**Powder coating gun reciprocator: product brief**

**Who needs it, and why**
- Contract coaters and builders of powder lines, who hang tall work past a booth. Moving the guns by hand gives an uneven coat and tires people.
- The machine stands outside the booth and moves automatic guns up and down in the wall's slots. We sell 200 a year.

**What it must do**
- Gun stroke 1,500 mm, speed adjustable from 0.1 to 0.8 m/s.
- Payload 15 kg with hoses. Four guns at first, up to eight later.
- Reversal points repeat within 3 mm. They are set at the machine.
- Runs two shifts a day, reversing all the time.

**What it must fit**
- Four booth slots, 375 mm apart, from 850 to 2,650 mm above the floor.
- Guns 620 mm long on 30 mm stems. Each has a 15 mm hose and a 7 mm cable.
- Nozzles at least 500 mm beyond the front edge of the machine's base.
- Single-phase 230 V, drive rated 750 W. A stop contact from the line.

**Limits**
- Base within 800 x 800 mm, height under 4.2 m, mass under 260 kg.
- Stands free on a floor that is up to 40 mm out of level. Doesn't tip at a tilt of 10 degrees, whatever the lift and gun setting.
- Air full of fine powder, outside the explosive zone. Controls enclosed to IP54.
- All metal near the guns is earthed. Electrics to EN 60204-1.

**Price and making**
- A middle-priced machine. Cost matters, but a stopped line costs the customer more.
- Our shop has saws, mills, lathes, welding, laser, press brake and coating. Suppliers offer castings, mouldings, extrusions, gears, circuit boards and standard drives.

**Design reasoning**

**A long carriage on a thin mast**

The guns hang far in front of whatever guides them. If I take the 15 kg payload at the middle of the guns, 0.63 m in front of the mast's axis, the moment is 15 x 9.81 x 0.63 = 93 N m. A short carriage with rollers 300 mm apart would see 310 N on each. With the front and rear rollers 990 mm apart it is 94 N, which plastic rollers can carry dry. So I choose one long carriage with two gun carriers, 1,200 mm apart.

Height pays for it. The mast must hold a carriage of 1,350 mm, 1,650 mm of travel between the buffers, two buffers of 60 mm and a lower post of 120 mm: 3,240 mm. With plinth and hood the machine stands 3,780 mm high, and the ceiling allows it.

The mast is an 80 mm square tube with a 3 mm wall. With its round corners its second moment is about 880,000 mm4, so the payload bends its top forward by at most ML²/2EI = 2.6 mm. Recirculating rails would be stiffer, but they want a machined face over 3 m and clean oil. Eight acetal rollers of 50 mm run on the four faces of the raw tube instead. Each turns on two sealed 6200 bearings, and set screws press its axle toward the mast.

**Chain, counterweight and brake**

A ball screw with a 20 mm lead would turn at 2,400 rpm for 0.8 m/s, and it would whip at this length. A roller chain takes the length and the dust. On 21 teeth the 10A chain moves 333 mm a turn, so 0.8 m/s needs 144 rpm.

The 750 W motor gives 750 / 146.6 = 5.1 N m at 1,400 rpm. Through a 10:1 worm at 80 % on a radius of 53.3 mm that is 770 N. I estimate that the fully loaded carriage, with its drag chains and hoses, hangs on the chain with 500 N. That would leave 270 N to reverse it and the rotor, which is too little. A counterweight of 290 N inside the mast cuts the difference to 210 N. Some 90 kg then move, and 3 m/s² takes 270 N of them. About 290 N remain for friction and the rotor.

A worm with a lead flat enough to lock itself, say 30:1, would need 4,320 rpm from the motor. The 10:1 worm runs backward, so the motor has a spring-applied brake of 7 N m: 7 x 10 / 0.0533 = 1,310 N at the chain. It closes at rest, on a stop and when the mains fail.

One endless chain of 448 links runs in front of the mast and back inside it. A steel comb grips four of its rollers at the carriage and another does so at the counterweight, and two spring pins behind the chain keep it in each comb. The carriage's comb hangs between polyurethane pads on two M10 draw bolts, which soften each reversal. The top sprocket stands on jacked risers with 22 mm of adjustment.

**Where the lift turns round**

A ten-turn potentiometer would suit the 4.5 turns of a stroke, but at up to 8,600 turns an hour it would wear out in weeks. An incremental encoder on the output shaft gives 2,000 counts on 333 mm, or 0.17 mm. An inductive switch sets its zero. Two more stand 5 mm past the stroke's ends, and each opens the inverter's run line of its own direction without the processor. The buffers stand 75 mm past the ends.

**Keeping powder out of a moving slot**

The carriers must come out of the cover. One wide slot in front would lie open to the booth. Instead a yoke of 3 mm plate passes round the front cover, through a 20 mm slot on each side, where two rubber lips close on it. The front cover can then be held only at foot and head. A crowned face and return lips let 1 mm sheet span the 3.2 m.

The column behind it is 1.2 mm sheet. It carries no lift loads, but it holds the hose guides with their drag chains, on two welded hoops, and the console and switchgear. An extruded housing of 250 x 270 mm would need a die that 200 machines a year don't repay. The same goes for castings, so nearly everything fixed is laser cut, folded, and welded or screwed. This asks for plain bends, and for slotted holes where the scatter of bends meets a screw. The small round pieces are turned.

**Guns, hoses and earth**

Cross bars, upright and gun bar are 30 mm aluminium tubes, the same size as the gun stems. One kind of cross clamp therefore serves wherever two of them cross, and the guns can be set by hand along and about the tubes. The gun bar has a 3 mm wall because its long end overhangs the upright by 890 mm. The others have 2 mm.

Hoses and cables rise in arched troughs and pass through drag chains of 25 x 77 mm inside. The outer pair serves the lower carrier and holds the first four guns' lines. The inner pair, to the upper carrier, stays free for the next four. Carrier plates, holders, clamps and tubes stay bare, and the painted yokes are masked at their seats, so the whole carriage conducts. One earth lead comes to it through a drag chain, and a coiled one follows the gun bar.

**Assembly and service**

The drive hangs under the mast's foot plate and goes onto the plinth with it. The carriage comes down over the mast, the counterweight into it, and an 8 mm rod through both holds the weight while the open chain is drawn in and closed. The same rod can lock the lift for service. An upper rear window of 740 mm would end 0.3 m above its hole, which is awkward to reach, so that window is 1,140 mm long and ends 0.1 m below the hole. The hood comes off alone on four screws for tensioning, and two rear panels open the column.

**Check against the brief**

- Stroke 1,500 mm: met. Speed 0.8 m/s: met on paper, with the inverter at about 52 Hz. The low end is to be tested.
- Payload 15 kg: the drive carries it at a steady speed, with 210 N and friction against 770 N. For reversals all day, friction, rotor and motor heat have still to be calculated. One cross clamp holds the whole gun bar, and its friction must resist 15 x 9.81 x 0.28 = 41 N m at rest and some 54 N m at a reversal. To be tested.
- Up to eight guns: hose ways are there. Clamps for guns five to eight, and any second bar, are extra.
- Slots: the guns sweep from 1,000 to 2,500 mm, so they fit. With the gun bar 38 mm higher, a hard hit on the upper buffer could carry a 42 mm gun body past 2,650 mm. Its present height shares the room between both ends, but leaves only 9 mm at each, before any droop. That droop must be worked out, and the gun bar clamped lower by as much as the feet lift the machine.
- Nozzles: 532 mm beyond the base. Met.
- Repeatability of 3 mm: the encoder resolves it, but chain stretch and pads are to be tested. The console has keys and a display to set the reversal points; the software for it isn't in the model yet.
- Two-shift life of rollers, chain and lips: to be tested.
- Supply 230 V, drive 750 W, line stop: met.
- Base 760 x 700 mm: met. Height 3,780 mm, or 3,850 mm with the feet fully out. The upright rises past the hood, to 3,947 mm at the top of the stroke, and to 2,772 + 1,250 + 45 + 70 = 4,137 mm on a squeezed buffer with the feet out: met.
- Mass: the pieces add up to about 236 kg. The catch comes on top, with 24 kg left below the limit, and the whole is to be weighed.
- Floor 40 mm out of level: the feet raise a corner by 70 mm. Met.
- Tilt of 10 degrees: not shown yet. On paper it is 11.2 degrees forward and 10.6 sideways, but feet fully out leave about 10.7 and 10.2, too close for an estimated centre. On a base of 700 x 700 mm I estimate 9.5 degrees with the whole payload at the top of the stroke, and 9.1 with the gun bar also at its highest. So the base and its front feet reach 60 mm further forward: with their centre 1.6 m up, 250 kg would lack 250 x 1.6 x (tan 10° - tan 9.1°) = 6.5 kg m, and gain 250 x 0.06 = 15 kg m. Sideways the feet stand 310 mm from the middle. The drive, 18 kg at 105 mm, and the payload, 15 kg at 48 mm, shift the weight by 2.6 / 250 = 10 mm, and the 300 mm left on a height of 1.6 m give 10.6 degrees. The catch will sit high, so the tilt is to be tried with it, sideways too. First the centre must be summed from all pieces, and the base widened toward 800 mm if it falls short.
- IP54: fan, filters and cable entry are rated for it. The finished console is to be tested.
- Earthing and EN 60204-1: console, column, motor housing, base and carriage have earth leads. Mast, front cover, hood, rear panels and hose guides have none, and touch the rest only where they are screwed on. Coating insulates, so the faces that meet at these screws, those of foot plate and plinth among them, are masked and stay bare. The bond of each is to be measured. The rest of EN 60204-1 isn't shown: circuits, protection and stop functions must be checked against it before release.
- Price: not costed.

Two weak spots remain. I expect the lift to stop in about 70 mm from full speed, which is all there is between limit switch and buffer, so the buffers may be touched, and the energy they must then take has to be settled. And nothing catches the carriage if the chain parts. The chain's strength is many times its load, but people must stay out from under the guns, which is what the line's fence contact is for. That contact stops the drive, not a fall, so the carriage must get a catch that grips the mast when it drops faster than the drive can run. It has to be worked out, drop-tested and kept light, as each kilogram takes 9.81 + 3 = 13 N of the 290 N left at a reversal.

**Nothing to break a fall**

The model that follows still lacks the catch, and can't be released without it.

design.py (build123d, millimetres) builds the pieces and their assembly, and ends with product, the parts list, where each made piece names the folder of its shop programs. Its other words: bodies: what moves as one, the first standing still; joins: how the copies of a body hold; joints: a tree, each at 0 in the pose drawn; stops: copies that meet at the end of a range; loops: pins that close a linkage; couples: gears, screws, belts and cables; cables: drawn only; order: each copy with the way it comes from, and how far; show: about six seconds of the product at work; bends: pressed aside as the other moves; yearly: how many are made in a year; spec: the ratings, loads, sizes and flows of such a product; drives: what moves each axis; tools: tool points with their payload; unit: two parts of one bought reducer or screw. Part 1 of 4:

FILE: design.py
"""Vertical reciprocator for powder spray guns: one chain-driven axis with two gun carriers. The booth lies toward -x."""
import math
from collections import defaultdict

from build123d import *


# ---------------------------------------------------------------- sizes
THIN, SKIN, PLATE, SEAM = 1, 1.2, 3, 0.4  # unloaded covers, housings, frame sheet, gap of a folded corner
EDGE_BREAK = 0.3  # on cut edges that a hand meets
CLEAR = {3: 3.4, 4: 4.5, 5: 5.5, 6: 6.6, 8: 9, 10: 11, 12: 13}  # ISO 273 clearance holes
COARSE = {3: 0.5, 4: 0.7, 5: 0.8, 6: 1, 8: 1.25, 10: 1.5, 12: 1.75}
BLIND = {6: (17, 21), 8: (20, 25)}  # depth of a blind thread and of its drilled hole
SINK_D, PINCH_D, PINCH_HEAD = 13.5, 8, 14  # for ISO 10642 M6 and ISO 4762 M8
CLINCH = {4: (5.4, 7.9, 2), 5: (6.4, 8.7, 2), 6: (8.7, 11, 4)}  # shank, body, height

# Base, feet and plinth
BASE, BASE_MID, BASE_H, BASE_Z, BASE_T = (760, 700), -30, 80, 45, 4  # reaches further forward, under the guns' weight
DECK_Z = BASE_Z + BASE_H
RIB_H, RIB_T, RIB_Y = 60, 4, 240
FOOT_AT, FOOT_D, FOOT_PAD, FOOT_H, KNOB_D, KNOB_H, KNOB_THREAD = (340, 310), 50, 24, 215, 60, 42, 20  # from the base's middle
BOSS_D, BOSS_L, BOSS_THREAD = 25, BASE_H - BASE_T, 22
PLINTH_X, PLINTH_HALF, PLINTH_H, PLINTH_LIP = (-180, 105), 250, 245, 45
PLINTH_SCREWS = [(x, y) for x in (-155, -50, 55) for y in (-220, 220)]
SLAB, HEAD_T = 10, 8  # foot plate and head plate
FLOOR_Z = DECK_Z + PLINTH_H + SLAB

# Housings
HOUSING_X, HOUSING_BEVEL = (82, 330), 27
HOUSING_HALF, HOUSING_H = PLINTH_HALF + SEAM + SKIN, PLINTH_H + SLAB + SEAM + SKIN
HOUSING_SCREWS = [(93, 35), (93, 215)]
VENT, VENT_ROWS, VENTS_IN, VENTS_OUT = (70, 5), range(50, 200, 14), (175, 265), (-115, 10)  # the motor's air, through the far walls of housing and plinth
ENTRY, ENTRY_Y, ENTRY_SCREW, ENTRY_X = (58, 147, 17), -36, 65, 142  # split cable entry on the housing's top, and the x of its cables
CABLE_WAY = (156, 112)  # the notch under it: x of its end, width
ENTRY_CABLES = {"earth": (12, 3), "motor": (-3, 9), "brake": (-20, 6), "resistor": (-34, 6), "reference": (-48, 4), "encoder": (-60, 5),
                "lower limit": (-72, 4), "upper limit": (-84, 4)}  # y, diameter
CONSOLE_Z = DECK_Z + HOUSING_H
CONSOLE_X, KNEE_H, RIDGE_X, RIDGE_H, CONSOLE_FLANGE = 285, 347, 138, 485, 29
CONSOLE_SCREW_Y, CONSOLE_SCREW_H, TAB_W, TAB_L = 100, RIDGE_H + 15, 44, 18
SLOPE = math.degrees(math.atan2(RIDGE_H - KNEE_H, CONSOLE_X - RIDGE_X))
SWITCH_X, INLET_H, LINE_H, ISOLATOR_H, STOP_H, SWITCH_HOLE = 235, 50, 140, 230, 320, 22.5  # far side, IEC 60947-5-1 holes
FILTER, FILTER_HOLE, FILTER_X, FILTER_H, FAN_DEPTH, OUTLET_DEPTH = 92, 80, 160, (75, 345), 35, 10  # far side: fan below, outlet above
SEAL_W, SEAL_H, SEAL_PRESS = 12, 9, 0.5  # the console's square sponge strip, squeezed by a quarter

# Column
COLUMN_X, COLUMN_HALF, COLUMN_LIP = (-150, 100), 135, 25
FRONT_X = (-193, -170)
CROWN, CROWN_SLOPE, FRONT_LIP = 22, 36, 20
NOSE_X, NOSE_HALF = FRONT_X[0] - CROWN, COLUMN_HALF - CROWN / math.tan(math.radians(CROWN_SLOPE))
COLUMN_R = 5  # inside radius of the full-length bends
COLUMN_LAP = 19
HOOD_H, HOOD_LAP = 160, 30
PANEL_W, PANEL_SCREW_Y, PANEL_EDGE, WINDOW_W = 216, 90, 25, 150
LOWER_PANEL, UPPER_PANEL = (960, 1000), (2250, 1240)  # lower edge, length; the upper window bares the prop's hole
LIP_W, LIP_H, LIP_T, LIP_LEAN, LIP_ROOT, LIP_TIP = 14, 10.1, 5, 17, 4, 0.5  # two slanted, tapering blades press on each other in a slot of 20
CLEAT_L, CLEAT_FOOT, CLEAT_H, CLEAT_BOLT, CLEAT_SCREW = 184, 48, 32, (32, 50), (80, 21)

# Lift
STROKE, LIFT_DOWN = 1500, 325
LIMIT_TRIP, OVERRUN = 5, 75  # past each end of the stroke, to the limit switch and to the buffer, which is free to give 45 more
LIFT_UP = STROKE - LIFT_DOWN
TRAVEL = (-LIFT_DOWN - OVERRUN, LIFT_UP + OVERRUN)  # from buffer to buffer; the controller keeps to the stroke
CARRIER_Z = (1035, 2235)
MAST, MAST_WALL, MAST_R, MAST_L = 80, 3, 6, 3240
HEAD_Z = FLOOR_Z + MAST_L
HEIGHT, COVER_L = HEAD_Z + HOOD_H, MAST_L + HOOD_LAP
GUSSET, GUSSET_X = (65, 125, 5), 27
HEAD_X, HEAD_HALF = (-198, 88), 92
LUG, LUG_PLAY, LUG_BOLT = (56, 48, 8), 0.2, (15, 32)
BUFFER_D, BUFFER_H, POST_D, BUFFER_AT = 50, 60, 30, (-50, -70)  # in line with an angle of the cage

# Chain drive: ISO 606 10A on 21 teeth
PITCH, TEETH, CHAIN_LINKS = 15.875, 21, 448
CHAIN_ROLLER, CHAIN_INNER, CHAIN_PLATE, CHAIN_H, CHAIN_WAY = 10.16, 9.4, 2, 14.6, 28
PITCH_R = PITCH / 2 / math.sin(math.pi / TEETH)
SPAN = (CHAIN_LINKS - TEETH) / 2 * PITCH
SHAFT_X, STRAND_X = -PITCH_R, -2 * PITCH_R
TOOTH_W, HUB_D, HUB_END, HUB_SCREW = 8.7, 60, 26, 15
SHAFT_D, JOURNAL_D, SLIP, COLLAR_D, SPIGOT_D = 25, 20, 0.03, 32, 6
KEY_W, KEY_H, KEY_SEAT, KEY_L, KEY_AT = 8, 7, 4, 25, 10  # DIN 6885 A
RATIO, WORM_DROP, REDUCER_FOOT, REDUCER_FLANGE, REDUCER_Y = 10, 63, 72, 95, 105  # size 63 worm reducer
REDUCER_LUG, REDUCER_BOSS, QUILL_HALF, BOSS_CIRCLE = 8, 53, 56, 95
REDUCER_HOLES = [(x, y) for x in (-50, 50) for y in (-42.5, 42.5)]
DRIVE_Z = FLOOR_Z - SLAB - REDUCER_FOOT
MOTOR_Z, TOP_Z = DRIVE_Z - WORM_DROP, DRIVE_Z + SPAN
FLANGE_D, FLANGE_SPIGOT, FLANGE_CIRCLE, FLANGE_T, MOTOR_SHAFT, MOTOR_L = 200, 130, 165, 10, 19, 268  # IEC 80 B5, with a flat brake under its fan cowl
MOTOR_GLANDS = {"motor": (22, 100), "brake": (16, 128)}  # diameter, distance from the flange
SHAFT_START, SHAFT_END, SPIGOT_END = -8, 166, 180
CLIP_AT, CLIP_GROOVE, CLIP_T, GROOVE_W = REDUCER_Y + QUILL_HALF + 0.2, 23.9, 1.2, 1.3  # DIN 471
PEDESTAL_Y, PEDESTAL_H, PEDESTAL_BOLTS, PEDESTAL_FOOT, RING_IN, RING_OUT = 55, 33.3, 95, 14, 12.7, 18.3  # UCP204
HEAD_SHAFT_HALF = 76
RISER = (130, 40, 10)
RISER_Z = TOP_Z - PEDESTAL_H - RISER[2]
ENCODER_BRACKET = (30, 58, 47, 42, 2)  # half the bridge, half the length, height, width, thickness
ENCODER_D, ENCODER_L, ENCODER_PILOT, ENCODER_CIRCLE = 38, 30, 20, 28
SENSOR_X, SENSOR_Y, SENSOR_GAP, SENSOR_L, SENSOR_THREAD, REFERENCE_ABOVE = -124, -88, 2.5, 30, 26, 50
SENSOR_BRACKET = (36, 24, 16, 2)  # width, foot, stiffening flange, thickness
SENSOR_SCREWS = [(-9, 14), (9, 14)]
GROMMET_D, GROMMET_Y, GROMMET_X = 11, -100, {"lower limit": -92, "reference": -70, "upper limit": -48}

# Carriage
CAGE_HALF, ANGLE_LEG, FRAME_T, FRAME_X, FRAME_HALF = 42, 40, 5, (-130, 88), 88
FRAME_NOSE, FRAME_NOTCH = 45, (54, 98)  # the frames pass the switches, and the heads of the mast's bolts
WAIST_LEG, WAIST_L, MOUNT_WINDOW, MOUNT_WINDOW_X = 28, 820, (44, 70), 74
YOKE_H = 140
CAGE_Z = (CARRIER_Z[0] - YOKE_H / 2, CARRIER_Z[1] + YOKE_H / 2)
CAGE_MID, CAGE_L = sum(CAGE_Z) / 2, CAGE_Z[1] - CAGE_Z[0]
TIERS = (495, 455)  # from the middle: front and rear rollers, side rollers
ROLLER_D, ROLLER_L, BEARING, BEARING_SPAN, RING_GROOVE, SPACER_D = 50, 70, (10, 30, 9), 60, 31.4, 15  # DIN 472 groove
SPACER_BORE, ROLLER_GRIP = 10.2, 0.09  # the plastic rollers grip their bearings by so much
ROLLER_SHOULDER, STACK_PLAY, SPACER_LEAD = 26, 0.2, 0.5
AXLE_AT = (MAST + ROLLER_D) / 2
LONG_SPACER, SHORT_SPACER = BEARING_SPAN - 2 * BEARING[2], CAGE_HALF - STACK_PLAY - BEARING_SPAN / 2
AXLE_SLOT, ADJUSTER = (13.5, 10.5), (-13, 17, 24, 8)
MOUNT_HALF, MOUNT_H, MOUNT_BOLTS = 76, 120, [(y, z) for y in (-48, 48) for z in (-40, 40)]
POST_L = CAGE_Z[0] - FRAME_T + TRAVEL[0] - BUFFER_H - FLOOR_Z
CLAW_L, CLAW_T, CLAW_BACK, CLAW_GAP, CLAW_SCREW = 70, 8, 30, 8, (19, 20)
KEEPER_D, KEEPER_L, KEEPER_WAY = 6, 60, 12  # spring pins behind the chain, and their holes in the mast
JAW_T, DRAW_Y, DRAW_L, DRAW_THREAD, DRAW_HOLE, PAD_D, PAD_H, DISC_D = 25, 25, 220, 25, 10.5, 25, 15, 26  # the nuts squeeze each pad from 16
# The switches see the near flange of a carrier mount, which covers a limit switch right into the buffer
LOWER_LIMIT_H = CARRIER_Z[0] - MOUNT_H / 2 - LIFT_DOWN - LIMIT_TRIP - FLOOR_Z
LOWER_SENSORS = {"lower limit": LOWER_LIMIT_H, "reference": LOWER_LIMIT_H + REFERENCE_ABOVE}  # above the foot plate
UPPER_SENSORS = {"upper limit": HEAD_Z - (CARRIER_Z[1] + MOUNT_H / 2 + LIFT_UP + LIMIT_TRIP)}  # below the head plate
PAD_STACK = 3 * PAD_H + 2 * PLATE
CLAW_Z = CAGE_Z[0] - FRAME_T - PAD_STACK - CLAW_L / 2

# Counterweight
WEIGHT_BAR, WEIGHT_LINKS = (65, 20, 1330), 269  # links of chain from claw to claw, over the top
WEIGHT_Z = 2 * TOP_Z - CLAW_Z - (WEIGHT_LINKS - TEETH / 2) * PITCH
BAR_Y = 1.5 * CLAW_T + WEIGHT_BAR[1] / 2
PROP_X = 24  # an 8 mm rod through mast and bars holds the weight while the chain is off, and locks the lift for service
WEIGHT_HEAD, WEIGHT_HEAD_H, FORK_W, FORK_DEPTH, FORK_SEAT, FORK_POCKET = 65, 40, 12, 28, 9, 12
WHEEL_D, WHEEL_W, WHEEL_BEVEL, WHEEL_AT, WHEEL_H, SMALL_BEARING = 34, 10, 2, 31.5, 30, (6, 19, 6)
WHEEL_LIP, SHOULDER_L, WHEEL_SPACER = 16, 16, (9.5, 6.1, 2.9)

# Carriers, bars and guns
YOKE_X, YOKE_HALF, YOKE_LIP = (-225, -159), 168, 30
CARRIER_T, CARRIER_H, CARRIER_R, HOLDER_Y, CARRIER_BOLT = 6, 110, 4, 148, 45
CHAIN_BAR = (-108, -70)  # below the carrier's middle
TUBE_D, TUBE_WALL, TUBE_BORE, TUBE_STEP = 30, 2, 30.2, 34
GUN_BAR_WALL, BOND_Y, CARRIER_STUD_Y = 3, 420, 240
COIL_R, COIL_PITCH, COIL_TURNS = 15, 14, 15  # the gun bar's coiled earth lead stretches to the bar's highest setting
CROSS_X, CROSS_L = -285, 700
UPRIGHT_X, UPRIGHT_Y, UPRIGHT_Z, UPRIGHT_L = CROSS_X - TUBE_STEP, -220, 990, 1780
GUN_BAR_X, GUN_BAR_Y, GUN_BAR_Z, GUN_BAR_L = UPRIGHT_X - TUBE_STEP, -580, 1291, 1250
GUN_Y, GUN_X, GUN_L = [-515 + 375 * k for k in range(4)], -322, 620
GUN_Z = GUN_BAR_Z + TUBE_STEP
CLAMP, CLAMP_L, CLAMP_R, PINCH, PINCH_SEAT, SLIT = 40, 98, 5, 22, 12, 2
HOLDER_T, HOLDER_FOOT, HOLDER_NOSE, HOLDER_TIP, HOLDER_SCREW = 20, 70, 46, 32, 22
HOLDER_REACH = YOKE_X[0] - CARRIER_T - CROSS_X

# Hose guides and drag chains
TROUGH_W, TROUGH_DEPTH, TROUGH_T, TROUGH_Y = 100, 30, THIN, (320, 220)  # outer, inner
GUIDE_X, GUIDE_Z, GUIDE_FOOT, GUIDE_LEAN, GUIDE_H = 63, 1336, 59, 17.1, 924
MOUTH_X, MOUTH_H, GUIDE_RADII = 34, 804, (3, 100, 80)
STRAP_L, LOW_STRAP, HIGH_STRAPS, RIVETS = 48, 74, (676, 708), (505, 605)  # along the slope
ARM_T, ARM_H, ARM_LEG, ARM_BOLTS, FOOT_SCREW_H, END_SCREW = 6, 40, 94, (42, 82), 32, 28
ARM_R, HOOP_T, HOOP_H, HOOP_R, HOOP_END = 14, 5, 60, 22, -32
LINK, LINK_H, LINK_W, LINK_INSIDE, LINK_PIN, LINKS = 46, 35, 95, (25, 77), 10, 41
HOSE_D, GUN_CABLE_D, TIE_W, TIE_T, TIE_BITE = 15, 7, 20, 1.5, 0.4
END_PLATE, END_HOLE = (20, 44), 32  # from the end link's pin
DRAG_START = (GUIDE_X + MOUTH_X - TROUGH_T - LINK_H / 2, GUIDE_Z + MOUTH_H + ARM_H / 2 - END_HOLE)
DRAG_END = [(YOKE_X[0] + LINK_H / 2, z + sum(CHAIN_BAR) / 2 - END_HOLE) for z in CARRIER_Z]
DRAG_LOOP = [(-111, 96, 0), (-68, 78, 16)]  # x of the loop's centre, its radius, and the sag of the rising strand

# Panel and electrics
BEZEL, WINDOW, WINDOW_V, KEYS_V, FILM_T = (164, 96, 3), (114, 42), 8, -30, 0.5
GASKET_T, GASKET_GAP = 3, 2  # spacers let the nuts squeeze the foam by a third
CUTOUT, CUTOUT_V, BEZEL_STUDS = (136, 80), 2, [(u, v) for u in (-75, 75) for v in (-38, 38)]
BOARD, BOARD_SPACER = (130, 65, 1.6), 9
BOARD_HOLES = [(u, v) for u in (-60.5, 60.5) for v in (-26.5, 26.5)]
SOCKETS = {"supply": (46, -24), "inverter": (-12, -24), "encoder": (-40, -24), "reference": (-56, 0), "lower limit": (8, -24), "upper limit": (24, -24),
           "keys": (0, 26), "display": (-32, 26)}  # on the board
CHASSIS_Z, CHASSIS_H, CHASSIS_HALF, CHASSIS_FOOT, CHASSIS_RISE, CHASSIS_T = 580, 220, 98, 22, 16, 2
CHASSIS_SCREWS = [(y, z) for y in (-111, 111) for z in (-90, 90)]
INVERTER, INVERTER_Y, INVERTER_HOLES = (130, 72, 142), -50, [(-26, 78), (26, -78)]
RAIL_Y, RAIL_L, RAIL_HOLES = 42, 100, (-38, 38)  # EN 60715 35 x 7.5
EARTH_AT, EARTH_STUD = (40, -95), (170, 160)  # the bar on the chassis, and a stud on the console's far wall
COLUMN_STUD, HOUSING_STUD, BASE_STUD = (64, 440), (195, 80), (250, 0)  # each on a masked spot
RESISTOR, RESISTOR_AT, RESISTOR_SCREW, RESISTOR_TAB = (60, 165, 30), (200, -150), 75, 1.5  # the base is its heat sink
LEAD_X, LEAD_CLIPS = GUIDE_X + TROUGH_DEPTH / 2, (650, 950, 1250)  # the carriage's earth lead on the column's far wall
CLIP_PAD, CLIP_H, LIMIT_CLIPS = 25, 3.5, range(800, 3400, 500)  # the upper limit switch's cable inside the near wall
MODULE_H, MODULE_DEPTH, SUPPLY_Y, CONTACTOR_Y, FUSE_Y = 84, 68, 8, 40, 72

CUT = Mode.SUBTRACT
XY, YZ = Plane.XY, Plane.YZ
XZ = Plane.XZ  # its normal is -y


# ---------------------------------------------------------------- features
def block(x, y, z, mode=Mode.ADD):
    """A box between two values on each axis."""
    with Locations((sum(x) / 2, sum(y) / 2, sum(z) / 2)):
        Box(*(abs(b - a) for a, b in (x, y, z)), mode=mode)


def both(half):
    return -half, half


def rod(d, span, axis="z", at=((0, 0),), mode=Mode.ADD):
    """Cylinders along an axis; at holds their other two coordinates."""
    mid = sum(span) / 2
    with Locations(*({"x": (mid, u, v), "y": (u, mid, v), "z": (u, v, mid)}[axis] for u, v in at)):
        Cylinder(d / 2, abs(span[1] - span[0]), rotation={"x": (0, 90, 0), "y": (90, 0, 0), "z": (0, 0, 0)}[axis], mode=mode)


def holes(d, span, axis="z", at=((0, 0),)):
    rod(d, span, axis, at, CUT)


def tap_drill(d):
    return round(d - COARSE[d] + 0.01, 1)


def blind_thread(d, face, way, axis="z", at=((0, 0),)):
    for size, depth in zip((d, tap_drill(d)), BLIND[d]):
        holes(size, (face, face + way * depth), axis, at)


def outline(plane, points):
    with BuildSketch(plane) as sketch:
        with BuildLine():
            Polyline(*points, close=True)
        make_face()
    return sketch.sketch


def prism(plane, points, span, mode=Mode.ADD):
    extrude(outline(plane.offset(span[0]), points), span[1] - span[0], dir=plane.z_dir, mode=mode)


def turned(*points, mode=Mode.ADD):
    """A profile of (diameter, z), revolved about z."""
    revolve(outline(XZ, [(d / 2, z) for d, z in points]), Axis.Z, mode=mode)


def polar(r, degrees, centre=(0, 0)):
    return centre[0] + r * math.cos(math.radians(degrees)), centre[1] + r * math.sin(math.radians(degrees))


def heading(a, b):
    return math.degrees(math.atan2(b[1] - a[1], b[0] - a[0]))


def hexagon(flats, span, mode=Mode.ADD):
    prism(XY, [polar(flats / math.sqrt(3), 60 * k) for k in range(6)], span, mode)


def corners(points):
    """Each point of a line, with the heading that arrives there and the turn to the left."""
    ways = [heading(a, b) for a, b in zip(points, points[1:])]
    return [(p, a, (b - a + 180) % 360 - 180) for p, a, b in zip(points, [ways[0], *ways], [*ways, ways[-1]])]


def beside(points, left):
    return [polar(left / math.cos(math.radians(turn / 2)), way + turn / 2 + 90, p) for p, way, turn in corners(points)]


def folded(plane, points, t, span, radii=None):
    """Bent sheet, t thick to the left of a line of points. The inside radii are t unless given."""
    radii = [0, *(radii or [t] * (len(points) - 2)), 0]
    with BuildSketch(plane.offset(span[0])) as section:
        with BuildLine():
            for left in (0, t):
                last = None
                for (p, way, turn), inside in zip(corners(beside(points, left)), radii):
                    r = inside + (t - left if turn > 0 else left)
                    setback = r * math.tan(math.radians(abs(turn) / 2))
                    start, end = polar(-setback, way, p), polar(setback, way + turn, p)
                    if last:
                        Line(last, start)
                    if inside:
                        RadiusArc(start, end, -r if turn > 0 else r)
                    last = end
            for k in (0, -1):
                Line(points[k], beside(points, t)[k])
        make_face()
    extrude(section.sketch, span[1] - span[0], dir=plane.z_dir)


def slab(size, span, r, at=(0, 0), plane=XY, mode=Mode.ADD):
    """A rectangle with round corners, extruded."""
    with BuildSketch(plane.offset(span[0])) as sketch:
        with Locations(at):
            RectangleRounded(*size, r)
    extrude(sketch.sketch, span[1] - span[0], mode=mode)


def slots(size, span, at=((0, 0),), plane=XY, angle=0, mode=CUT):
    with BuildSketch(plane.offset(span[0])) as sketch:
        with Locations(*at):
            SlotOverall(*size, rotation=angle)
    extrude(sketch.sketch, span[1] - span[0], mode=mode)


def setting_slots(d, span, at, plane=XY, angle=0):
    """Screw slots that take up the scatter of the bends and welds between two pieces."""
    slots((CLEAR[d] + 3, CLEAR[d]), span, at, plane, angle)


def pan(half_x, half_y, h, t):
    """A top with four skirts folded down, which close at the corners."""
    for plane, a, b in ((XZ, half_x, half_y), (YZ, half_y, half_x)):
        folded(plane, [(a, 0), (a, h), (-a, h), (-a, 0)], t, both(b - 2 * t))
    for s in (-1, 1):
        block((s * half_x, s * (half_x - t)), both(half_y), (0, h - 2 * t))
        block(both(half_x - t - SEAM), (s * half_y, s * (half_y - t)), (0, h - 2 * t))


def cowl(profile, half, front):
    """A back wall that folds over into a roof along the profile, and into two sides that close under the roof."""
    (back, _), (_, knee), ridge = profile[:3]
    folded(XZ, profile, SKIN, both(half - 2 * SKIN))
    folded(XZ, [polar(2 * SKIN, heading(profile[1], ridge), profile[1]), *profile[2:]], SKIN, both(half))
    folded(XY, [(front, -half), (back, -half), (back, half), (front, half)], SKIN, (0, knee - SKIN))
    under = beside(profile, SKIN + SEAM)[2]
    edge = back - 2 * SKIN
    eave = under[1] - (edge - under[0]) * (ridge[1] - knee) / (back - ridge[0])
    for span in ((-half, SKIN - half), (half - SKIN, half)):
        prism(XZ, [(front, 0), (edge, 0), (edge, eave), under, (front, under[1])], span)


def ring(d, bore, length):
    with BuildPart() as part:
        rod(d, (0, length))
        holes(bore, (0, length))
    return part.part


# ---------------------------------------------------------------- base and mast
FEET = [(BASE_MID + x, y) for x in both(FOOT_AT[0]) for y in both(FOOT_AT[1])]
CLEAT_X = (COLUMN_X[1] - SKIN, NOSE_X + THIN)
CLEAT_HOLES = [(x, y) for x in (CLEAT_X[0] - CLEAT_BOLT[0], CLEAT_X[1] + CLEAT_BOLT[0]) for y in both(CLEAT_BOLT[1])]
PEDESTAL_HOLES = [(SHAFT_X + x, y) for y in both(PEDESTAL_Y) for x in both(PEDESTAL_BOLTS / 2)]
SENSOR_HOLES = [(SENSOR_X + x, SENSOR_Y + y) for x, y in SENSOR_SCREWS]
HEAD_THREADS = {10: PEDESTAL_HOLES, 8: [BUFFER_AT], 6: CLEAT_HOLES + SENSOR_HOLES}
RESISTOR_SCREWS = [(RESISTOR_AT[0], RESISTOR_AT[1] + y) for y in both(RESISTOR_SCREW)]
KEEPERS = [(CLAW_GAP + KEEPER_D / 2, z) for z in both(CLAW_SCREW[1])]
MAST_HOLES = {CLEAR[8]: [(x, MAST_L - LUG_BOLT[1]) for x in both(LUG_BOLT[0])] + [(PROP_X, WEIGHT_Z - FLOOR_Z)],
              KEEPER_WAY: [(x, WEIGHT_Z - FLOOR_Z + z) for x, z in KEEPERS]}
CROWN_LINE = [(FRONT_X[0], COLUMN_HALF), (NOSE_X, NOSE_HALF), (NOSE_X, -NOSE_HALF), (FRONT_X[0], -COLUMN_HALF)]


def vents(columns, half, t):
    slots(VENT, (-half, t - half), [(x, z) for x in columns for z in VENT_ROWS], XZ)


def make_base():
    with BuildPart() as part:
        pan(BASE[0] / 2, BASE[1] / 2, BASE_H, BASE_T)
        for d, places in ((CLEAR[12], FEET), (5, RESISTOR_SCREWS), (CLEAR[4], [BASE_STUD])):
            holes(d, (BASE_H - BASE_T, BASE_H), at=[(x - BASE_MID, y) for x, y in places])
    return part.part


def make_base_rib():
    half, snipe = BASE[0] / 2 - BASE_T - SEAM, 8
    with BuildPart() as part:
        prism(XZ, [(-half, -RIB_H), (half, -RIB_H), (half, -snipe), (half - snipe, 0), (snipe - half, 0), (-half, -snipe)], both(RIB_T / 2))
    return part.part


def make_foot_boss():
    with BuildPart() as part:
        rod(BOSS_D, (0, BOSS_L))
        chamfer(part.edges().filter_by(GeomType.CIRCLE), 0.5)
        holes(12, (0, BOSS_THREAD))
        holes(CLEAR[12], (BOSS_THREAD, BOSS_L))
    return part.part


def make_plinth():
    (front, rear), half = PLINTH_X, PLINTH_HALF
    lip_from, wall = front + 4 * PLATE, PLINTH_H - 3 * PLATE
    with BuildPart() as part:
        folded(XY, [(rear, half), (front, half), (front, -half), (rear, -half)], PLATE, (0, PLINTH_H))
        block((lip_from - PLATE, rear), both(half), (wall, PLINTH_H), CUT)
        folded(YZ, [(half, wall), (half, PLINTH_H), (half - PLINTH_LIP, PLINTH_H)], PLATE, (lip_from, rear))
        folded(YZ, [(PLINTH_LIP - half, PLINTH_H), (-half, PLINTH_H), (-half, wall)], PLATE, (lip_from, rear))
        holes(10.5, (wall, PLINTH_H), at=PLINTH_SCREWS)  # pilots of DIN 929 weld nuts
        holes(CLINCH[5][0], both(half), "y", HOUSING_SCREWS)
        vents(VENTS_OUT, half, PLATE)
    return part.part


def make_foot_plate():
    span = (-SLAB, 0)
    with BuildPart() as part:
        slab((PLINTH_X[1] - PLINTH_X[0], 2 * PLINTH_HALF), span, 2 * PLATE, (sum(PLINTH_X) / 2, 0))
        prism(XY, [(COLUMN_X[0], COLUMN_HALF), *CROWN_LINE, (COLUMN_X[0], -COLUMN_HALF)], span)  # closes the front cover from below
        holes(CLEAR[8], span, at=PLINTH_SCREWS + [(SHAFT_X + x, REDUCER_Y + y) for x, y in REDUCER_HOLES])
        holes(CHAIN_WAY + 4, span)
        slots((2 * DRAW_Y + CHAIN_WAY + 4, CHAIN_WAY + 4), span, [(STRAND_X, 0)], angle=90)  # the draw bolts dip in here on an overrun
        holes(GROMMET_D, span, at=[(x, GROMMET_Y) for x in GROMMET_X.values()])
        holes(6, span, at=CLEAT_HOLES + SENSOR_HOLES)
        holes(CLEAR[8], span, at=[BUFFER_AT])
    return part.part


def make_mast():
    with BuildPart() as part:
        slab((MAST, MAST), (0, MAST_L), MAST_R)
        slab((MAST - 2 * MAST_WALL,) * 2, (0, MAST_L), MAST_R - MAST_WALL, mode=CUT)
        for d, places in MAST_HOLES.items():
            holes(d, both(MAST), "y", places)
    return part.part


def make_gusset():
    (w, h, t), snipe = GUSSET, 10
    with BuildPart() as part:
        prism(YZ, [(snipe, 0), (w, 0), (w, snipe), (snipe, h), (0, h), (0, snipe)], both(t / 2))
    return part.part


def make_buffer_post():
    with BuildPart() as part:
        rod(POST_D, (0, POST_L))
        chamfer(part.edges().filter_by(GeomType.CIRCLE), 0.5)
        for end, way in ((0, 1), (POST_L, -1)):
            blind_thread(8, end, way)
    return part.part


def make_head_plate():
    with BuildPart() as part:
        slab((HEAD_X[1] - HEAD_X[0], 2 * HEAD_HALF), (0, HEAD_T), 20, (sum(HEAD_X) / 2, 0))
        slab((2 * PITCH_R + CHAIN_WAY, CHAIN_WAY), (0, HEAD_T), 5, (SHAFT_X, 0), mode=CUT)
        for d, places in HEAD_THREADS.items():
            holes(d, (0, HEAD_T), at=places)
    return part.part


def make_head_lug():
    w, h, t = LUG
    with BuildPart() as part:
        block(both(w / 2), (-t, 0), (-h, 0))
        chamfer(part.edges().filter_by(Axis.Y).group_by(Axis.Z)[0], 4)
        holes(8, (-t, 0), "y", [(x, -LUG_BOLT[1]) for x in both(LUG_BOLT[0])])
    return part.part


def make_riser():  # two nuts set it from 6 lower to 16 higher, to tension the chain
    length, w, h = RISER
    with BuildPart() as part:
        block(both(length / 2), both(w / 2), (0, h))
        holes(CLEAR[10], (0, h), at=[(x, 0) for x in both(PEDESTAL_BOLTS / 2)])
    return part.part


# ---------------------------------------------------------------- drive
def key_seats(*places):
    slots((KEY_L, KEY_W), (SHAFT_D / 2 - KEY_SEAT, SHAFT_D), [(0, z) for z in places], YZ, 90)


def make_drive_shaft():
    d, spigot, shoulder = SHAFT_D - SLIP, SPIGOT_D - SLIP, REDUCER_Y - QUILL_HALF
    with BuildPart() as part:
        turned((0, SHAFT_START), (d - 2, SHAFT_START), (d, SHAFT_START + 1), (d, HUB_END), (COLLAR_D, HUB_END), (COLLAR_D, shoulder), (d, shoulder),
               (d, SHAFT_END - 1), (d - 2, SHAFT_END), (spigot, SHAFT_END), (spigot, SPIGOT_END - 0.5), (spigot - 1, SPIGOT_END), (0, SPIGOT_END))
        turned((CLIP_GROOVE, CLIP_AT), (COLLAR_D, CLIP_AT), (COLLAR_D, CLIP_AT + GROOVE_W), (CLIP_GROOVE, CLIP_AT + GROOVE_W), mode=CUT)
        key_seats(KEY_AT, REDUCER_Y)
    return part.part


def make_head_shaft():
    d, journal, shoulder, end = SHAFT_D - SLIP, JOURNAL_D - SLIP, PEDESTAL_Y - RING_IN, HEAD_SHAFT_HALF
    with BuildPart() as part:
        turned((0, 0), (d, 0), (d, shoulder - 0.5), (d - 1, shoulder), (journal, shoulder), (journal, end - 1), (journal - 2, end), (0, end))
        mirror(about=XY)
        key_seats(KEY_AT)
    return part.part


ENCODER_HOLES = [polar(ENCODER_CIRCLE / 2, 120 * k) for k in range(3)]


def make_encoder_bracket():
    bridge, end, h, w, t = ENCODER_BRACKET
    with BuildPart() as part:
        folded(XZ, [(end, t), (bridge, t), (bridge, h), (-bridge, h), (-bridge, t), (-end, t)], t, both(w / 2))
        holes(CLEAR[8], (0, t), at=[(x, 0) for x in both(BOSS_CIRCLE / 2)])
        holes(ENCODER_PILOT + 0.3, (h - t, h))
        holes(CLEAR[3], (h - t, h), at=ENCODER_HOLES)
    return part.part


def switch_bracket(heights):
    w, foot, flange, t = SENSOR_BRACKET
    top, edge = max(heights) + 16, w / 2 + 3 * t
    with BuildPart() as part:
        folded(YZ, [(-t, top), (-t, 0), (foot, 0)], t, both(w / 2))
        folded(XY, [(edge, -flange), (edge, 0), (0, 0)], t, (6 * t, top))
        holes(12.5, (-t, 0), "y", [(0, z) for z in heights])
        holes(CLEAR[6], (0, t), at=SENSOR_SCREWS)
    return part.part


def make_sensor_bracket():
    return switch_bracket(LOWER_SENSORS.values())


def make_limit_bracket():
    return switch_bracket(UPPER_SENSORS.values())


# ---------------------------------------------------------------- carriage and counterweight
CLAW_HOLES = [(-CLAW_SCREW[0], z) for z in both(CLAW_SCREW[1])]


def make_cage_angle():
    axle = AXLE_AT - CAGE_HALF
    with BuildPart() as part:
        folded(XY, [(0, ANGLE_LEG), (0, 0), (ANGLE_LEG, 0)], PLATE, both(CAGE_L / 2))
        for plane, tier in zip((XZ, YZ), TIERS):
            slots(AXLE_SLOT, both(PLATE), [(axle, z) for z in both(tier)], plane)
            slab((ANGLE_LEG, WAIST_L), both(PLATE), 15, (WAIST_LEG + ANGLE_LEG / 2, 0), plane, CUT)
    return part.part


def make_cage_frame():
    span, (front, rear) = (0, FRAME_T), FRAME_X
    side = [(rear, FRAME_HALF), (front + FRAME_NOSE, FRAME_HALF), (front, FRAME_HALF - FRAME_NOSE)]
    with BuildPart() as part:
        prism(XY, side + [(x, -y) for x, y in side[::-1]], span)
        fillet(part.edges().filter_by(Axis.Z), 25)
        slab((2 * CAGE_HALF, 2 * CAGE_HALF), span, MAST_R, mode=CUT)
        slab(FRAME_NOTCH, span, 3, mode=CUT)
        slab((24, 24), span, 3, (STRAND_X, 0), mode=CUT)
        holes(DRAW_HOLE, span, at=[(STRAND_X, y) for y in both(DRAW_Y)])
    return part.part


def make_carrier_mount():
    depth = -YOKE_X[1] - CAGE_HALF - PLATE
    with BuildPart() as part:
        folded(XY, [(depth, MOUNT_HALF), (0, MOUNT_HALF), (0, -MOUNT_HALF), (depth, -MOUNT_HALF)], PLATE, both(MOUNT_H / 2))
        holes(10.5, (0, PLATE), "x", MOUNT_BOLTS)  # pilots of DIN 929 weld nuts
        slab(MOUNT_WINDOW, both(MOUNT_HALF), 15, (MOUNT_WINDOW_X, 0), XZ, CUT)
    return part.part


def make_adjuster():  # its set screw presses a roller's axle toward the mast
    inner, outer, w, t = ADJUSTER
    with BuildPart() as part:
        slab((outer - inner, w), (0, t), 2, ((inner + outer) / 2, 0))
        slots(AXLE_SLOT, (0, t))
        holes(5, (0, outer), "x", [(0, t / 2)])
    return part.part


def make_roller():  # two sealed bearings (2RS) are pressed in to its shoulders
    bore, end, seat = BEARING[1] - ROLLER_GRIP, ROLLER_L / 2, BEARING_SPAN / 2
    with BuildPart() as part:
        turned((ROLLER_SHOULDER, 0), (ROLLER_D, 0), (ROLLER_D, end - 1), (ROLLER_D - 2, end), (bore + 1, end), (bore, end - 0.5),
               (bore, seat + GROOVE_W), (RING_GROOVE, seat + GROOVE_W), (RING_GROOVE, seat), (bore, seat), (bore, LONG_SPACER / 2), (ROLLER_SHOULDER, LONG_SPACER / 2))
        mirror(about=XY)
    return part.part


def make_long_spacer():
    return ring(SPACER_D, SPACER_BORE, LONG_SPACER)


def make_short_spacer():
    with BuildPart() as part:
        rod(SPACER_D, (0, SHORT_SPACER))
        chamfer(part.edges().sort_by(Axis.Z)[-1], SPACER_LEAD)
        holes(SPACER_BORE, (0, SHORT_SPACER))
    return part.part


def make_chain_claw():  # a comb that takes four of the chain's rollers
    seat = CHAIN_ROLLER + 0.2
    with BuildPart() as part:
        block((-CLAW_BACK, 4), both(CLAW_T / 2), both(2.5 * PITCH - seat / 2))
        slots((2 * seat, seat), both(CLAW_T), [(seat / 2, (k - 1.5) * PITCH) for k in range(4)], XZ)
        holes(CLEAR[6], both(CLAW_T), "y", CLAW_HOLES)
    return part.part


def make_claw_packer():  # on each side of the claw
    with BuildPart() as part:
        slab((CLAW_BACK - CLAW_GAP, CLAW_L), both(CLAW_T / 2), 2, (-CLAW_SCREW[0], 0), XZ)
        holes(CLEAR[6], both(CLAW_T), "y", CLAW_HOLES)
    return part.part


def claw_screw_holes(t):
    """A countersunk and a tapped hole, so that two like cheeks screw to each other, and the keeper pins' holes."""
    (x, z), tapped = CLAW_HOLES
    holes(6, (0, t), "y", [tapped])
    holes(KEEPER_D, (0, t), "y", KEEPERS)
    with Locations(Location((x, t, z), (-90, 0, 0))):
        CounterSinkHole(CLEAR[6] / 2, SINK_D / 2, t, 90)


def make_claw_jaw():
    with BuildPart() as part:
        block(both(CLAW_BACK), (0, JAW_T), both(CLAW_L / 2))
        claw_screw_holes(JAW_T)
        holes(DRAW_HOLE, both(CLAW_L / 2), at=[(0, DRAW_Y - 1.5 * CLAW_T)])
    return part.part


def make_draw_bolt():  # M10 at both ends
    with BuildPart() as part:
        rod(10, (0, DRAW_L))
        chamfer(part.edges().filter_by(GeomType.CIRCLE), 1)
    return part.part


def make_pad_disc():
    return ring(DISC_D, DRAW_HOLE, PLATE)


def make_weight_bar():
    w, t, length = WEIGHT_BAR
    with BuildPart() as part:
        block(both(w / 2), (0, t), both(length / 2))
        claw_screw_holes(t)
        holes(CLEAR[8], (0, t), "y", [(PROP_X, 0)])
        for s in (-1, 1):
            blind_thread(8, s * length / 2, -s, at=[(0, t / 2)])
    return part.part


def make_weight_head():  # a fork on the diagonal for two wheels
    top, seat = WEIGHT_HEAD_H, FORK_SEAT
    with BuildPart() as part:
        block(both(WEIGHT_HEAD / 2), both(WEIGHT_HEAD / 2), (0, top))
        holes(CHAIN_WAY, (0, top))
        holes(CLEAR[8], (0, top), at=[(0, y) for y in both(BAR_Y)])
        with PolarLocations(0, 2, 45):
            block((0, WEIGHT_HEAD), both(FORK_W / 2), (top - FORK_DEPTH, top), CUT)
            holes(6, (seat - SHOULDER_L, seat), "y", [(WHEEL_AT, WHEEL_H)])
            holes(5, (-WEIGHT_HEAD / 2, 0), "y", [(WHEEL_AT, WHEEL_H)])
            holes(FORK_POCKET, (seat, WEIGHT_HEAD / 2), "y", [(WHEEL_AT, WHEEL_H)])
    return part.part


def make_weight_wheel():  # its bevels run in a corner of the mast, with 0.6 of play for the raw tube
    bore, w = SMALL_BEARING[1] - ROLLER_GRIP, SMALL_BEARING[2]
    side, rim = WHEEL_W / 2, WHEEL_D - 2 * WHEEL_BEVEL
    with BuildPart() as part:
        turned((WHEEL_LIP, -side), (rim, -side), (WHEEL_D, WHEEL_BEVEL - side), (WHEEL_D, side - WHEEL_BEVEL), (rim, side),
               (bore + 1, side), (bore, side - 0.5), (bore, -w / 2), (WHEEL_LIP, -w / 2))
    return part.part


def make_wheel_spacer():
    return ring(*WHEEL_SPACER)


# ---------------------------------------------------------------- carriers and gun bars
CARRIER_BOLTS = [(y, z) for y in both(HOLDER_Y) for z in both(CARRIER_BOLT)]
HOLDER_SCREWS = [(y, z) for y in both(HOLDER_Y) for z in both(HOLDER_SCREW)]


def make_yoke():
    depth, half, lip = YOKE_X[1] - YOKE_X[0], YOKE_HALF, YOKE_HALF - YOKE_LIP
    with BuildPart() as part:
        folded(XY, [(-depth, -lip), (-depth, -half), (0, -half), (0, half), (-depth, half), (-depth, lip)], PLATE, both(YOKE_H / 2))
        holes(CLEAR[8], (-PLATE, 0), "x", MOUNT_BOLTS)
        holes(CLINCH[6][0], (-depth, PLATE - depth), "x", CARRIER_BOLTS)
    return part.part


def carrier_outline(chain_y):
    top, (low, high), end = CARRIER_H / 2, CHAIN_BAR, chain_y + TROUGH_W / 2
    side = [(end, low), (end, high), (YOKE_HALF, high), (YOKE_HALF, top)]
    return side + [(-y, z) for y, z in side[::-1]]


def carrier_plate(chain_y, stud_y=None):
    """The plate that closes a yoke, with a bar below it that reaches out to two drag chains."""
    low, high = CHAIN_BAR
    with BuildPart() as part:
        prism(YZ, carrier_outline(chain_y), (-CARRIER_T, 0))
        fillet(part.edges().filter_by(Axis.X), CARRIER_R)
        setting_slots(6, (-CARRIER_T, 0), CARRIER_BOLTS, YZ)
        holes(CLEAR[5], (-CARRIER_T, 0), "x", [(y + d, (low + high) / 2) for y in both(chain_y) for d in both(END_SCREW)])
        if stud_y:
            holes(CLEAR[4], (-CARRIER_T, 0), "x", [(stud_y, (low + high) / 2)])  # for the earth stud
        with Locations(*(Location((0, y, z), (0, 90, 0)) for y, z in HOLDER_SCREWS)):
            CounterSinkHole(CLEAR[6] / 2, SINK_D / 2, CARRIER_T, 90)
    return part.part


def make_lower_carrier():
    return carrier_plate(TROUGH_Y[0], CARRIER_STUD_Y)


def make_upper_carrier():
    return carrier_plate(TROUGH_Y[1])


def pinch_bore():
    """A tube's bore along y, slit toward -x, and the hole of the screw that draws the slit shut from above."""
    holes(TUBE_BORE, both(CLAMP), "y")
    block((-CLAMP, 0), both(CLAMP), both(SLIT / 2), CUT)
    for d, span in ((PINCH_D, (-CLAMP, 0)), (CLEAR[PINCH_D], (0, CLAMP)), (PINCH_HEAD, (PINCH_SEAT, CLAMP))):
        holes(d, span, at=[(-PINCH, 0)])


HOLDER_SIDE = [(HOLDER_REACH, HOLDER_FOOT / 2), (HOLDER_REACH - 8, HOLDER_FOOT / 2), (-8, HOLDER_NOSE / 2), (-HOLDER_TIP, HOLDER_NOSE / 2)]
CLAMP_ENDS = [Pos(-TUBE_STEP / 2, 0, 0), Pos(TUBE_STEP / 2, 0, 0) * Rot(90, 0, 0) * Rot(0, 0, 180)]


def make_bar_holder():
    with BuildPart() as part:
        prism(XZ, HOLDER_SIDE + [(x, -z) for x, z in HOLDER_SIDE[::-1]], both(HOLDER_T / 2))
        pinch_bore()
        blind_thread(6, HOLDER_REACH, -1, "x", [(0, z) for z in both(HOLDER_SCREW)])
    return part.part


def make_cross_clamp():
    with BuildPart() as part:
        slab((CLAMP, CLAMP), both(CLAMP_L / 2), CLAMP_R, plane=YZ)
        with Locations(*CLAMP_ENDS):
            pinch_bore()
    return part.part


def make_cross_bar():
    return ring(TUBE_D, TUBE_D - 2 * TUBE_WALL, CROSS_L)


def make_upright():
    return ring(TUBE_D, TUBE_D - 2 * TUBE_WALL, UPRIGHT_L)


def make_gun_bar():
    with BuildPart() as part:
        add(ring(TUBE_D, TUBE_D - 2 * GUN_BAR_WALL, GUN_BAR_L))
        holes(CLEAR[4], both(TUBE_D), "y", [(0, BOND_Y - GUN_BAR_Y)])  # for the earth lead's screw
    return part.part


# ---------------------------------------------------------------- covers
COVER_SCREWS = [(y, z) for z in (CLEAT_SCREW[1], MAST_L - CLEAT_SCREW[1]) for y in both(CLEAT_SCREW[0])]
HOOD_SCREWS = [(y, MAST_L + HOOD_LAP / 2) for y in both(CLEAT_BOLT[1])]
ENTRY_AT = (COLUMN_X[1] + SEAL_H + ENTRY[0] / 2, ENTRY_Y)
ENTRY_SCREWS = [(ENTRY_AT[0], ENTRY_Y + y) for y in both(ENTRY_SCREW)]
ARMS = [(GUIDE_X, GUIDE_Z + FOOT_SCREW_H), (GUIDE_X + MOUTH_X + ARM_T, GUIDE_Z + MOUTH_H + ARM_H / 2)]  # x of the rear face, z
ARM_SCREWS = [(x - d, z) for x, z in ARMS for d in ARM_BOLTS]
CONSOLE_SCREWS = [(y, CONSOLE_Z + CONSOLE_SCREW_H) for y in both(CONSOLE_SCREW_Y)]
TAB_SCREWS = [(CONSOLE_X + TAB_L / 2, y) for y in both(CONSOLE_SCREW_Y)]
ON_SLOPE = Pos((CONSOLE_X + RIDGE_X) / 2, 0, (KNEE_H + RIDGE_H) / 2) * Rot(0, SLOPE, 0) * Rot(0, 0, 90)


def panel_screws(start, length):
    return [(y, start + z) for z in (PANEL_EDGE, length / 2, length - PANEL_EDGE) for y in both(PANEL_SCREW_Y)]


PANEL_SCREWS = panel_screws(*LOWER_PANEL) + panel_screws(*UPPER_PANEL)
REAR_NUTS = PANEL_SCREWS + CONSOLE_SCREWS + [(y, CHASSIS_Z + z) for y, z in CHASSIS_SCREWS]


def make_column():
    (front, rear), half = COLUMN_X, COLUMN_HALF
    back = (rear - SKIN, rear)
    with BuildPart() as part:
        folded(XY, [(front, COLUMN_LIP - half), (front, -half), (rear, -half), (rear, half - COLUMN_R - SKIN)], SKIN, (0, COVER_L), [COLUMN_R] * 2)
        for start, length in (LOWER_PANEL, UPPER_PANEL):  # service windows
            slab((WINDOW_W, length - 4 * PANEL_EDGE), back, 15, (0, start + length / 2 - FLOOR_Z), YZ, CUT)
        holes(CLINCH[4][0], back, "x", [(y, z - FLOOR_Z) for y, z in REAR_NUTS])
        setting_slots(5, back, COVER_SCREWS, YZ, 90)
        holes(CLINCH[5][0], back, "x", HOOD_SCREWS)
        holes(CLEAR[4], back, "x", [(COLUMN_STUD[0], COLUMN_STUD[1] - FLOOR_Z)])
        holes(CLEAR[6], (-half, 0), "y", [(x, z - FLOOR_Z) for x, z in ARM_SCREWS])
    return part.part


def make_column_side():
    front, rear, half = COLUMN_X[0], COLUMN_X[1] - SKIN, COLUMN_HALF
    with BuildPart() as part:
        folded(XY, [(rear, half - COLUMN_LAP), (rear, half), (front, half), (front, half - COLUMN_LIP)], SKIN, (0, COVER_L), [COLUMN_R] * 2)
        holes(CLEAR[6], (0, half), "y", [(x, z - FLOOR_Z) for x, z in ARM_SCREWS])
    return part.part


def make_column_hoop():  # takes the guide arms' screws and ties both walls together
    rear, half = COLUMN_X[1] - SKIN, COLUMN_HALF - SKIN
    with BuildPart() as part:
        folded(XY, [(HOOP_END, -half), (rear, -half), (rear, half), (HOOP_END, half)], HOOP_T, both(HOOP_H / 2), [HOOP_R] * 2)
        holes(5, both(half), "y", sorted({(x, 0) for x, _ in ARM_SCREWS}))
    return part.part


def make_front_cover():
    edge, half, face = FRONT_X[1], COLUMN_HALF, (NOSE_X, NOSE_X + THIN)
    with BuildPart() as part:
        folded(XY, [(edge, half - FRONT_LIP), (edge, half), *CROWN_LINE, (edge, -half), (edge, FRONT_LIP - half)], THIN, (0, COVER_L), [COLUMN_R] * 6)
        setting_slots(5, face, COVER_SCREWS, YZ, 90)
        holes(CLINCH[5][0], face, "x", HOOD_SCREWS)
    return part.part


LIP_SECTION = [(0, 0), (LIP_W, 0), (LIP_W, LIP_T), (LIP_ROOT, LIP_T), (LIP_LEAN, LIP_H - LIP_TIP), (LIP_LEAN, LIP_H), (0, LIP_T)]
LIP_L = MAST_L - 2


def make_slot_lip():  # the passing yokes bend its blade aside by 1 to 2 mm
    with BuildPart() as part:
        prism(XY, LIP_SECTION, both(LIP_L / 2))
    return part.part


def make_cleat():
    with BuildPart() as part:
        folded(XZ, [(-CLEAT_FOOT, 0), (0, 0), (0, CLEAT_H)], PLATE, both(CLEAT_L / 2))
        holes(CLEAR[6], (0, PLATE), at=[(-CLEAT_BOLT[0], y) for y in both(CLEAT_BOLT[1])])
        holes(CLINCH[5][0], (-PLATE, 0), "x", [(y, CLEAT_SCREW[1]) for y in both(CLEAT_SCREW[0])])
    return part.part


HOOD_X, HOOD_HALF = (COLUMN_X[1] + NOSE_X) / 2, (COLUMN_X[1] - NOSE_X) / 2 + SEAM + THIN


def make_hood():
    with BuildPart() as part:
        pan(HOOD_HALF, COLUMN_HALF + SEAM + THIN, HOOD_H, THIN)
        holes(CLEAR[5], both(HOOD_HALF), "x", [(y, z - MAST_L) for y, z in HOOD_SCREWS])
    return part.part


def rear_panel(length):
    with BuildPart() as part:
        slab((PANEL_W, length), (0, THIN), 3, (0, length / 2), YZ)
        holes(CLEAR[4], (0, THIN), "x", panel_screws(0, length))
    return part.part


def make_lower_panel():
    return rear_panel(LOWER_PANEL[1])


def make_upper_panel():
    return rear_panel(UPPER_PANEL[1])

def make_motor_housing():
    (front, back), top, half = HOUSING_X, HOUSING_H, HOUSING_HALF
    roof = (top - SKIN, top)
    with BuildPart() as part:
        cowl([(back, 0), (back, top - HOUSING_BEVEL), (back - HOUSING_BEVEL, top), (front, top)], half, front)
        block((front, COLUMN_X[1] + 0.5), both(COLUMN_HALF + 0.5), roof, CUT)
        slab((2 * (CABLE_WAY[0] - front), CABLE_WAY[1]), roof, 5, (front, ENTRY_Y), mode=CUT)
        holes(CLINCH[4][0], roof, at=TAB_SCREWS + ENTRY_SCREWS)
        holes(CLEAR[4], roof, at=[HOUSING_STUD])
        holes(CLEAR[5], both(half), "y", HOUSING_SCREWS)
        vents(VENTS_IN, half, SKIN)
    return part.part


def make_console():  # its roof seams are welded and ground flush
    front, back, half = COLUMN_X[1], CONSOLE_X, COLUMN_HALF
    with BuildPart() as part:
        cowl([(back, 0), (back, KNEE_H), (RIDGE_X, RIDGE_H), (front + SKIN, RIDGE_H), (front + SKIN, RIDGE_H + CONSOLE_FLANGE)], half, front)
        for y in both(CONSOLE_SCREW_Y):
            block((back - SKIN, back), (y - TAB_W / 2 - 2, y + TAB_W / 2 + 2), (0, 4), CUT)
            folded(XZ, [(back + TAB_L, SKIN), (back, SKIN), (back, 4)], SKIN, (-y - TAB_W / 2, -y + TAB_W / 2))
        setting_slots(4, (0, SKIN), TAB_SCREWS)
        setting_slots(4, (front, front + SKIN), [(y, CONSOLE_SCREW_H) for y in both(CONSOLE_SCREW_Y)], YZ, 90)
        holes(SWITCH_HOLE, (half - SKIN, half), "y", [(SWITCH_X, z) for z in (INLET_H, LINE_H, ISOLATOR_H, STOP_H)])
        for z in FILTER_H:
            slab((FILTER_HOLE, FILTER_HOLE), (-half, SKIN - half), 1, (FILTER_X, z), XZ, CUT)
        holes(CLEAR[4], (half - SKIN, half), "y", [EARTH_STUD])
        slab(CUTOUT, both(2 * SKIN), 2, (0, CUTOUT_V), Plane(ON_SLOPE), CUT)
        with Locations(ON_SLOPE):
            holes(CLEAR[3], both(2 * SKIN), at=BEZEL_STUDS)
    return part.part


def make_bezel():
    w, h, t = BEZEL
    with BuildPart() as part:
        slab((w, h), (0, t), 4)
        slab(WINDOW, (0, t), 2, (0, WINDOW_V), mode=CUT)
        slots((20, 5), (0, t), [(0, KEYS_V)])  # for the keypad's tail
        holes(3, (0, t), at=BEZEL_STUDS + [(u, v + WINDOW_V) for u, v in BOARD_HOLES])
    return part.part


def make_gasket():
    with BuildPart() as part:
        slab(BEZEL[:2], (0, GASKET_T), 4)
        slab(CUTOUT, (0, GASKET_T), 2, (0, CUTOUT_V), mode=CUT)
        holes(6, (0, GASKET_T), at=BEZEL_STUDS)
    return part.part


def make_window_film():  # keeps powder out round the display
    with BuildPart() as part:
        slab((WINDOW[0] + 10, WINDOW[1] + 10), (0, FILM_T), 4)
    return part.part


def make_board():
    with BuildPart() as part:
        block(both(BOARD[0] / 2), both(BOARD[1] / 2), (0, BOARD[2]))
        holes(3.2, (0, BOARD[2]), at=BOARD_HOLES)
    return part.part


CHASSIS_NUTS = [(INVERTER_Y + y, z) for y, z in INVERTER_HOLES] + [(RAIL_Y + y, 0) for y in RAIL_HOLES] + [EARTH_AT]


def make_chassis():
    half, end, rise, t = CHASSIS_HALF, CHASSIS_HALF + CHASSIS_FOOT, CHASSIS_RISE, CHASSIS_T
    with BuildPart() as part:
        folded(XY, [(t, -end), (t, -half), (rise, -half), (rise, half), (t, half), (t, end)], t, both(CHASSIS_H / 2))
        holes(CLEAR[4], (0, t), "x", CHASSIS_SCREWS)
        holes(CLINCH[4][0], (rise - t, rise), "x", CHASSIS_NUTS)
    return part.part


# ---------------------------------------------------------------- hose guides
GUIDE_LINE = [(MOUTH_X, MOUTH_H), (MOUTH_X, GUIDE_H), ((GUIDE_H - GUIDE_FOOT) * math.tan(math.radians(GUIDE_LEAN)), GUIDE_H), (0, GUIDE_FOOT), (0, 0)]


def on_guide(along, out):
    """A place on the trough's slope: z runs up the slope and x out of the trough."""
    return Pos(0, 0, GUIDE_FOOT) * Rot(0, GUIDE_LEAN, 0) * Pos(out, 0, along)


def make_trough_floor():
    with BuildPart() as part:
        folded(XZ, GUIDE_LINE, TROUGH_T, both(TROUGH_W / 2 - TROUGH_T), GUIDE_RADII[::-1])
        setting_slots(5, (0, TROUGH_T), [(y, FOOT_SCREW_H) for y in both(END_SCREW)], YZ, 90)
        holes(CLEAR[5], (MOUTH_X - TROUGH_T, MOUTH_X), "x", [(y, MOUTH_H + ARM_H / 2) for y in both(END_SCREW)])
    return part.part


def make_trough_cheek():
    with BuildPart() as part:
        folded(XZ, GUIDE_LINE, TROUGH_DEPTH, both(TROUGH_T / 2), GUIDE_RADII[::-1])
    return part.part


def make_middle_cheek():
    with BuildPart() as part:
        add(make_trough_cheek())
        with Locations(*(on_guide(along, TROUGH_DEPTH / 2) for along in RIVETS)):
            holes(4.2, both(TROUGH_T), "y")
    return part.part


def make_strap():
    with BuildPart() as part:
        slab((TROUGH_W, STRAP_L), (0, TROUGH_T), 1, plane=YZ)
    return part.part


def make_guide_arm():
    reach = TROUGH_Y[0] + TROUGH_W / 2 - COLUMN_HALF
    with BuildPart() as part:
        folded(XY, [(-ARM_LEG, 0), (0, 0), (0, reach)], ARM_T, both(ARM_H / 2), [ARM_R])
        holes(CLEAR[5], (0, ARM_T), "y", [(-d, 0) for d in ARM_BOLTS])
        holes(5, (-ARM_T, 0), "x", [(y + d - COLUMN_HALF, 0) for y in TROUGH_Y for d in both(END_SCREW)])
    return part.part


# ---------------------------------------------------------------- standard parts
FLATS = {3: 5.5, 4: 7, 5: 8, 6: 10, 8: 13, 10: 16, 12: 18}
NUT_H = {3: 2.4, 4: 3.2, 5: 4.7, 8: 6.8, 10: 8.4}
THIN_NUT_H, EARTH_NUT_H = 6, 4.5


def shank(d, length):
    return (d, 0), (d, 0.5 - length), (d - 1, -length), (0, -length)


def make_button_screw(d, length):
    head, h, key = {4: (7.6, 2.2, 2.5), 5: (9.5, 2.75, 3), 6: (10.5, 3.3, 4), 8: (14, 4.4, 5)}[d]
    with BuildPart() as part:
        turned((0, h), (0.5 * head, h), (0.85 * head, 0.55 * h), (head, 0.15 * h), (head, 0), *shank(d, length))
        hexagon(key, (0.4 * h, h), CUT)
    return part.part


def make_cap_screw(d, length):
    head, key = {3: (5.5, 2.5), 4: (7, 3), 8: (13, 6), 10: (16, 8)}[d]
    with BuildPart() as part:
        turned((0, d), (head - 1, d), (head, d - 0.5), (head, 0), *shank(d, length))
        hexagon(key, (0.45 * d, d), CUT)
    return part.part


def make_sunk_screw(length):  # M6
    with BuildPart() as part:
        turned((0, 0), (13.4, 0), (6, -3.7), *shank(6, length)[1:])
        hexagon(4, (-2.6, 0), CUT)
    return part.part


def make_hex_bolt(d, length):
    with BuildPart() as part:
        turned((0, 0), *shank(d, length))
        hexagon(FLATS[d], (0, {8: 5.3, 10: 6.4}[d]))
    return part.part


def make_set_screw(d, length):
    with BuildPart() as part:
        turned((0, 0), *shank(d, length))
        hexagon(d / 2, (-d / 2, 0), CUT)
    return part.part


def make_shoulder_screw():
    with BuildPart() as part:
        turned((0, 4.5), (10, 4.5), (10, 0), (5.98, 0), (5.98, -SHOULDER_L), (5, -SHOULDER_L), *shank(5, SHOULDER_L + 9.5)[1:])
        hexagon(3, (2, 4.5), CUT)
    return part.part


def make_nut(d, h=None, flats=None, insert=0):
    h, flats = h or NUT_H[d], flats or FLATS[d]
    with BuildPart() as part:
        hexagon(flats, (0, h))
        if insert:
            rod(flats - 1, (h, h + insert))
        holes(d, (0, h + insert))
    return part.part


def make_earth_nut():
    with BuildPart() as part:
        rod(10, (0, 1))
        hexagon(FLATS[4], (0, EARTH_NUT_H))
        holes(4, (0, EARTH_NUT_H))
    return part.part
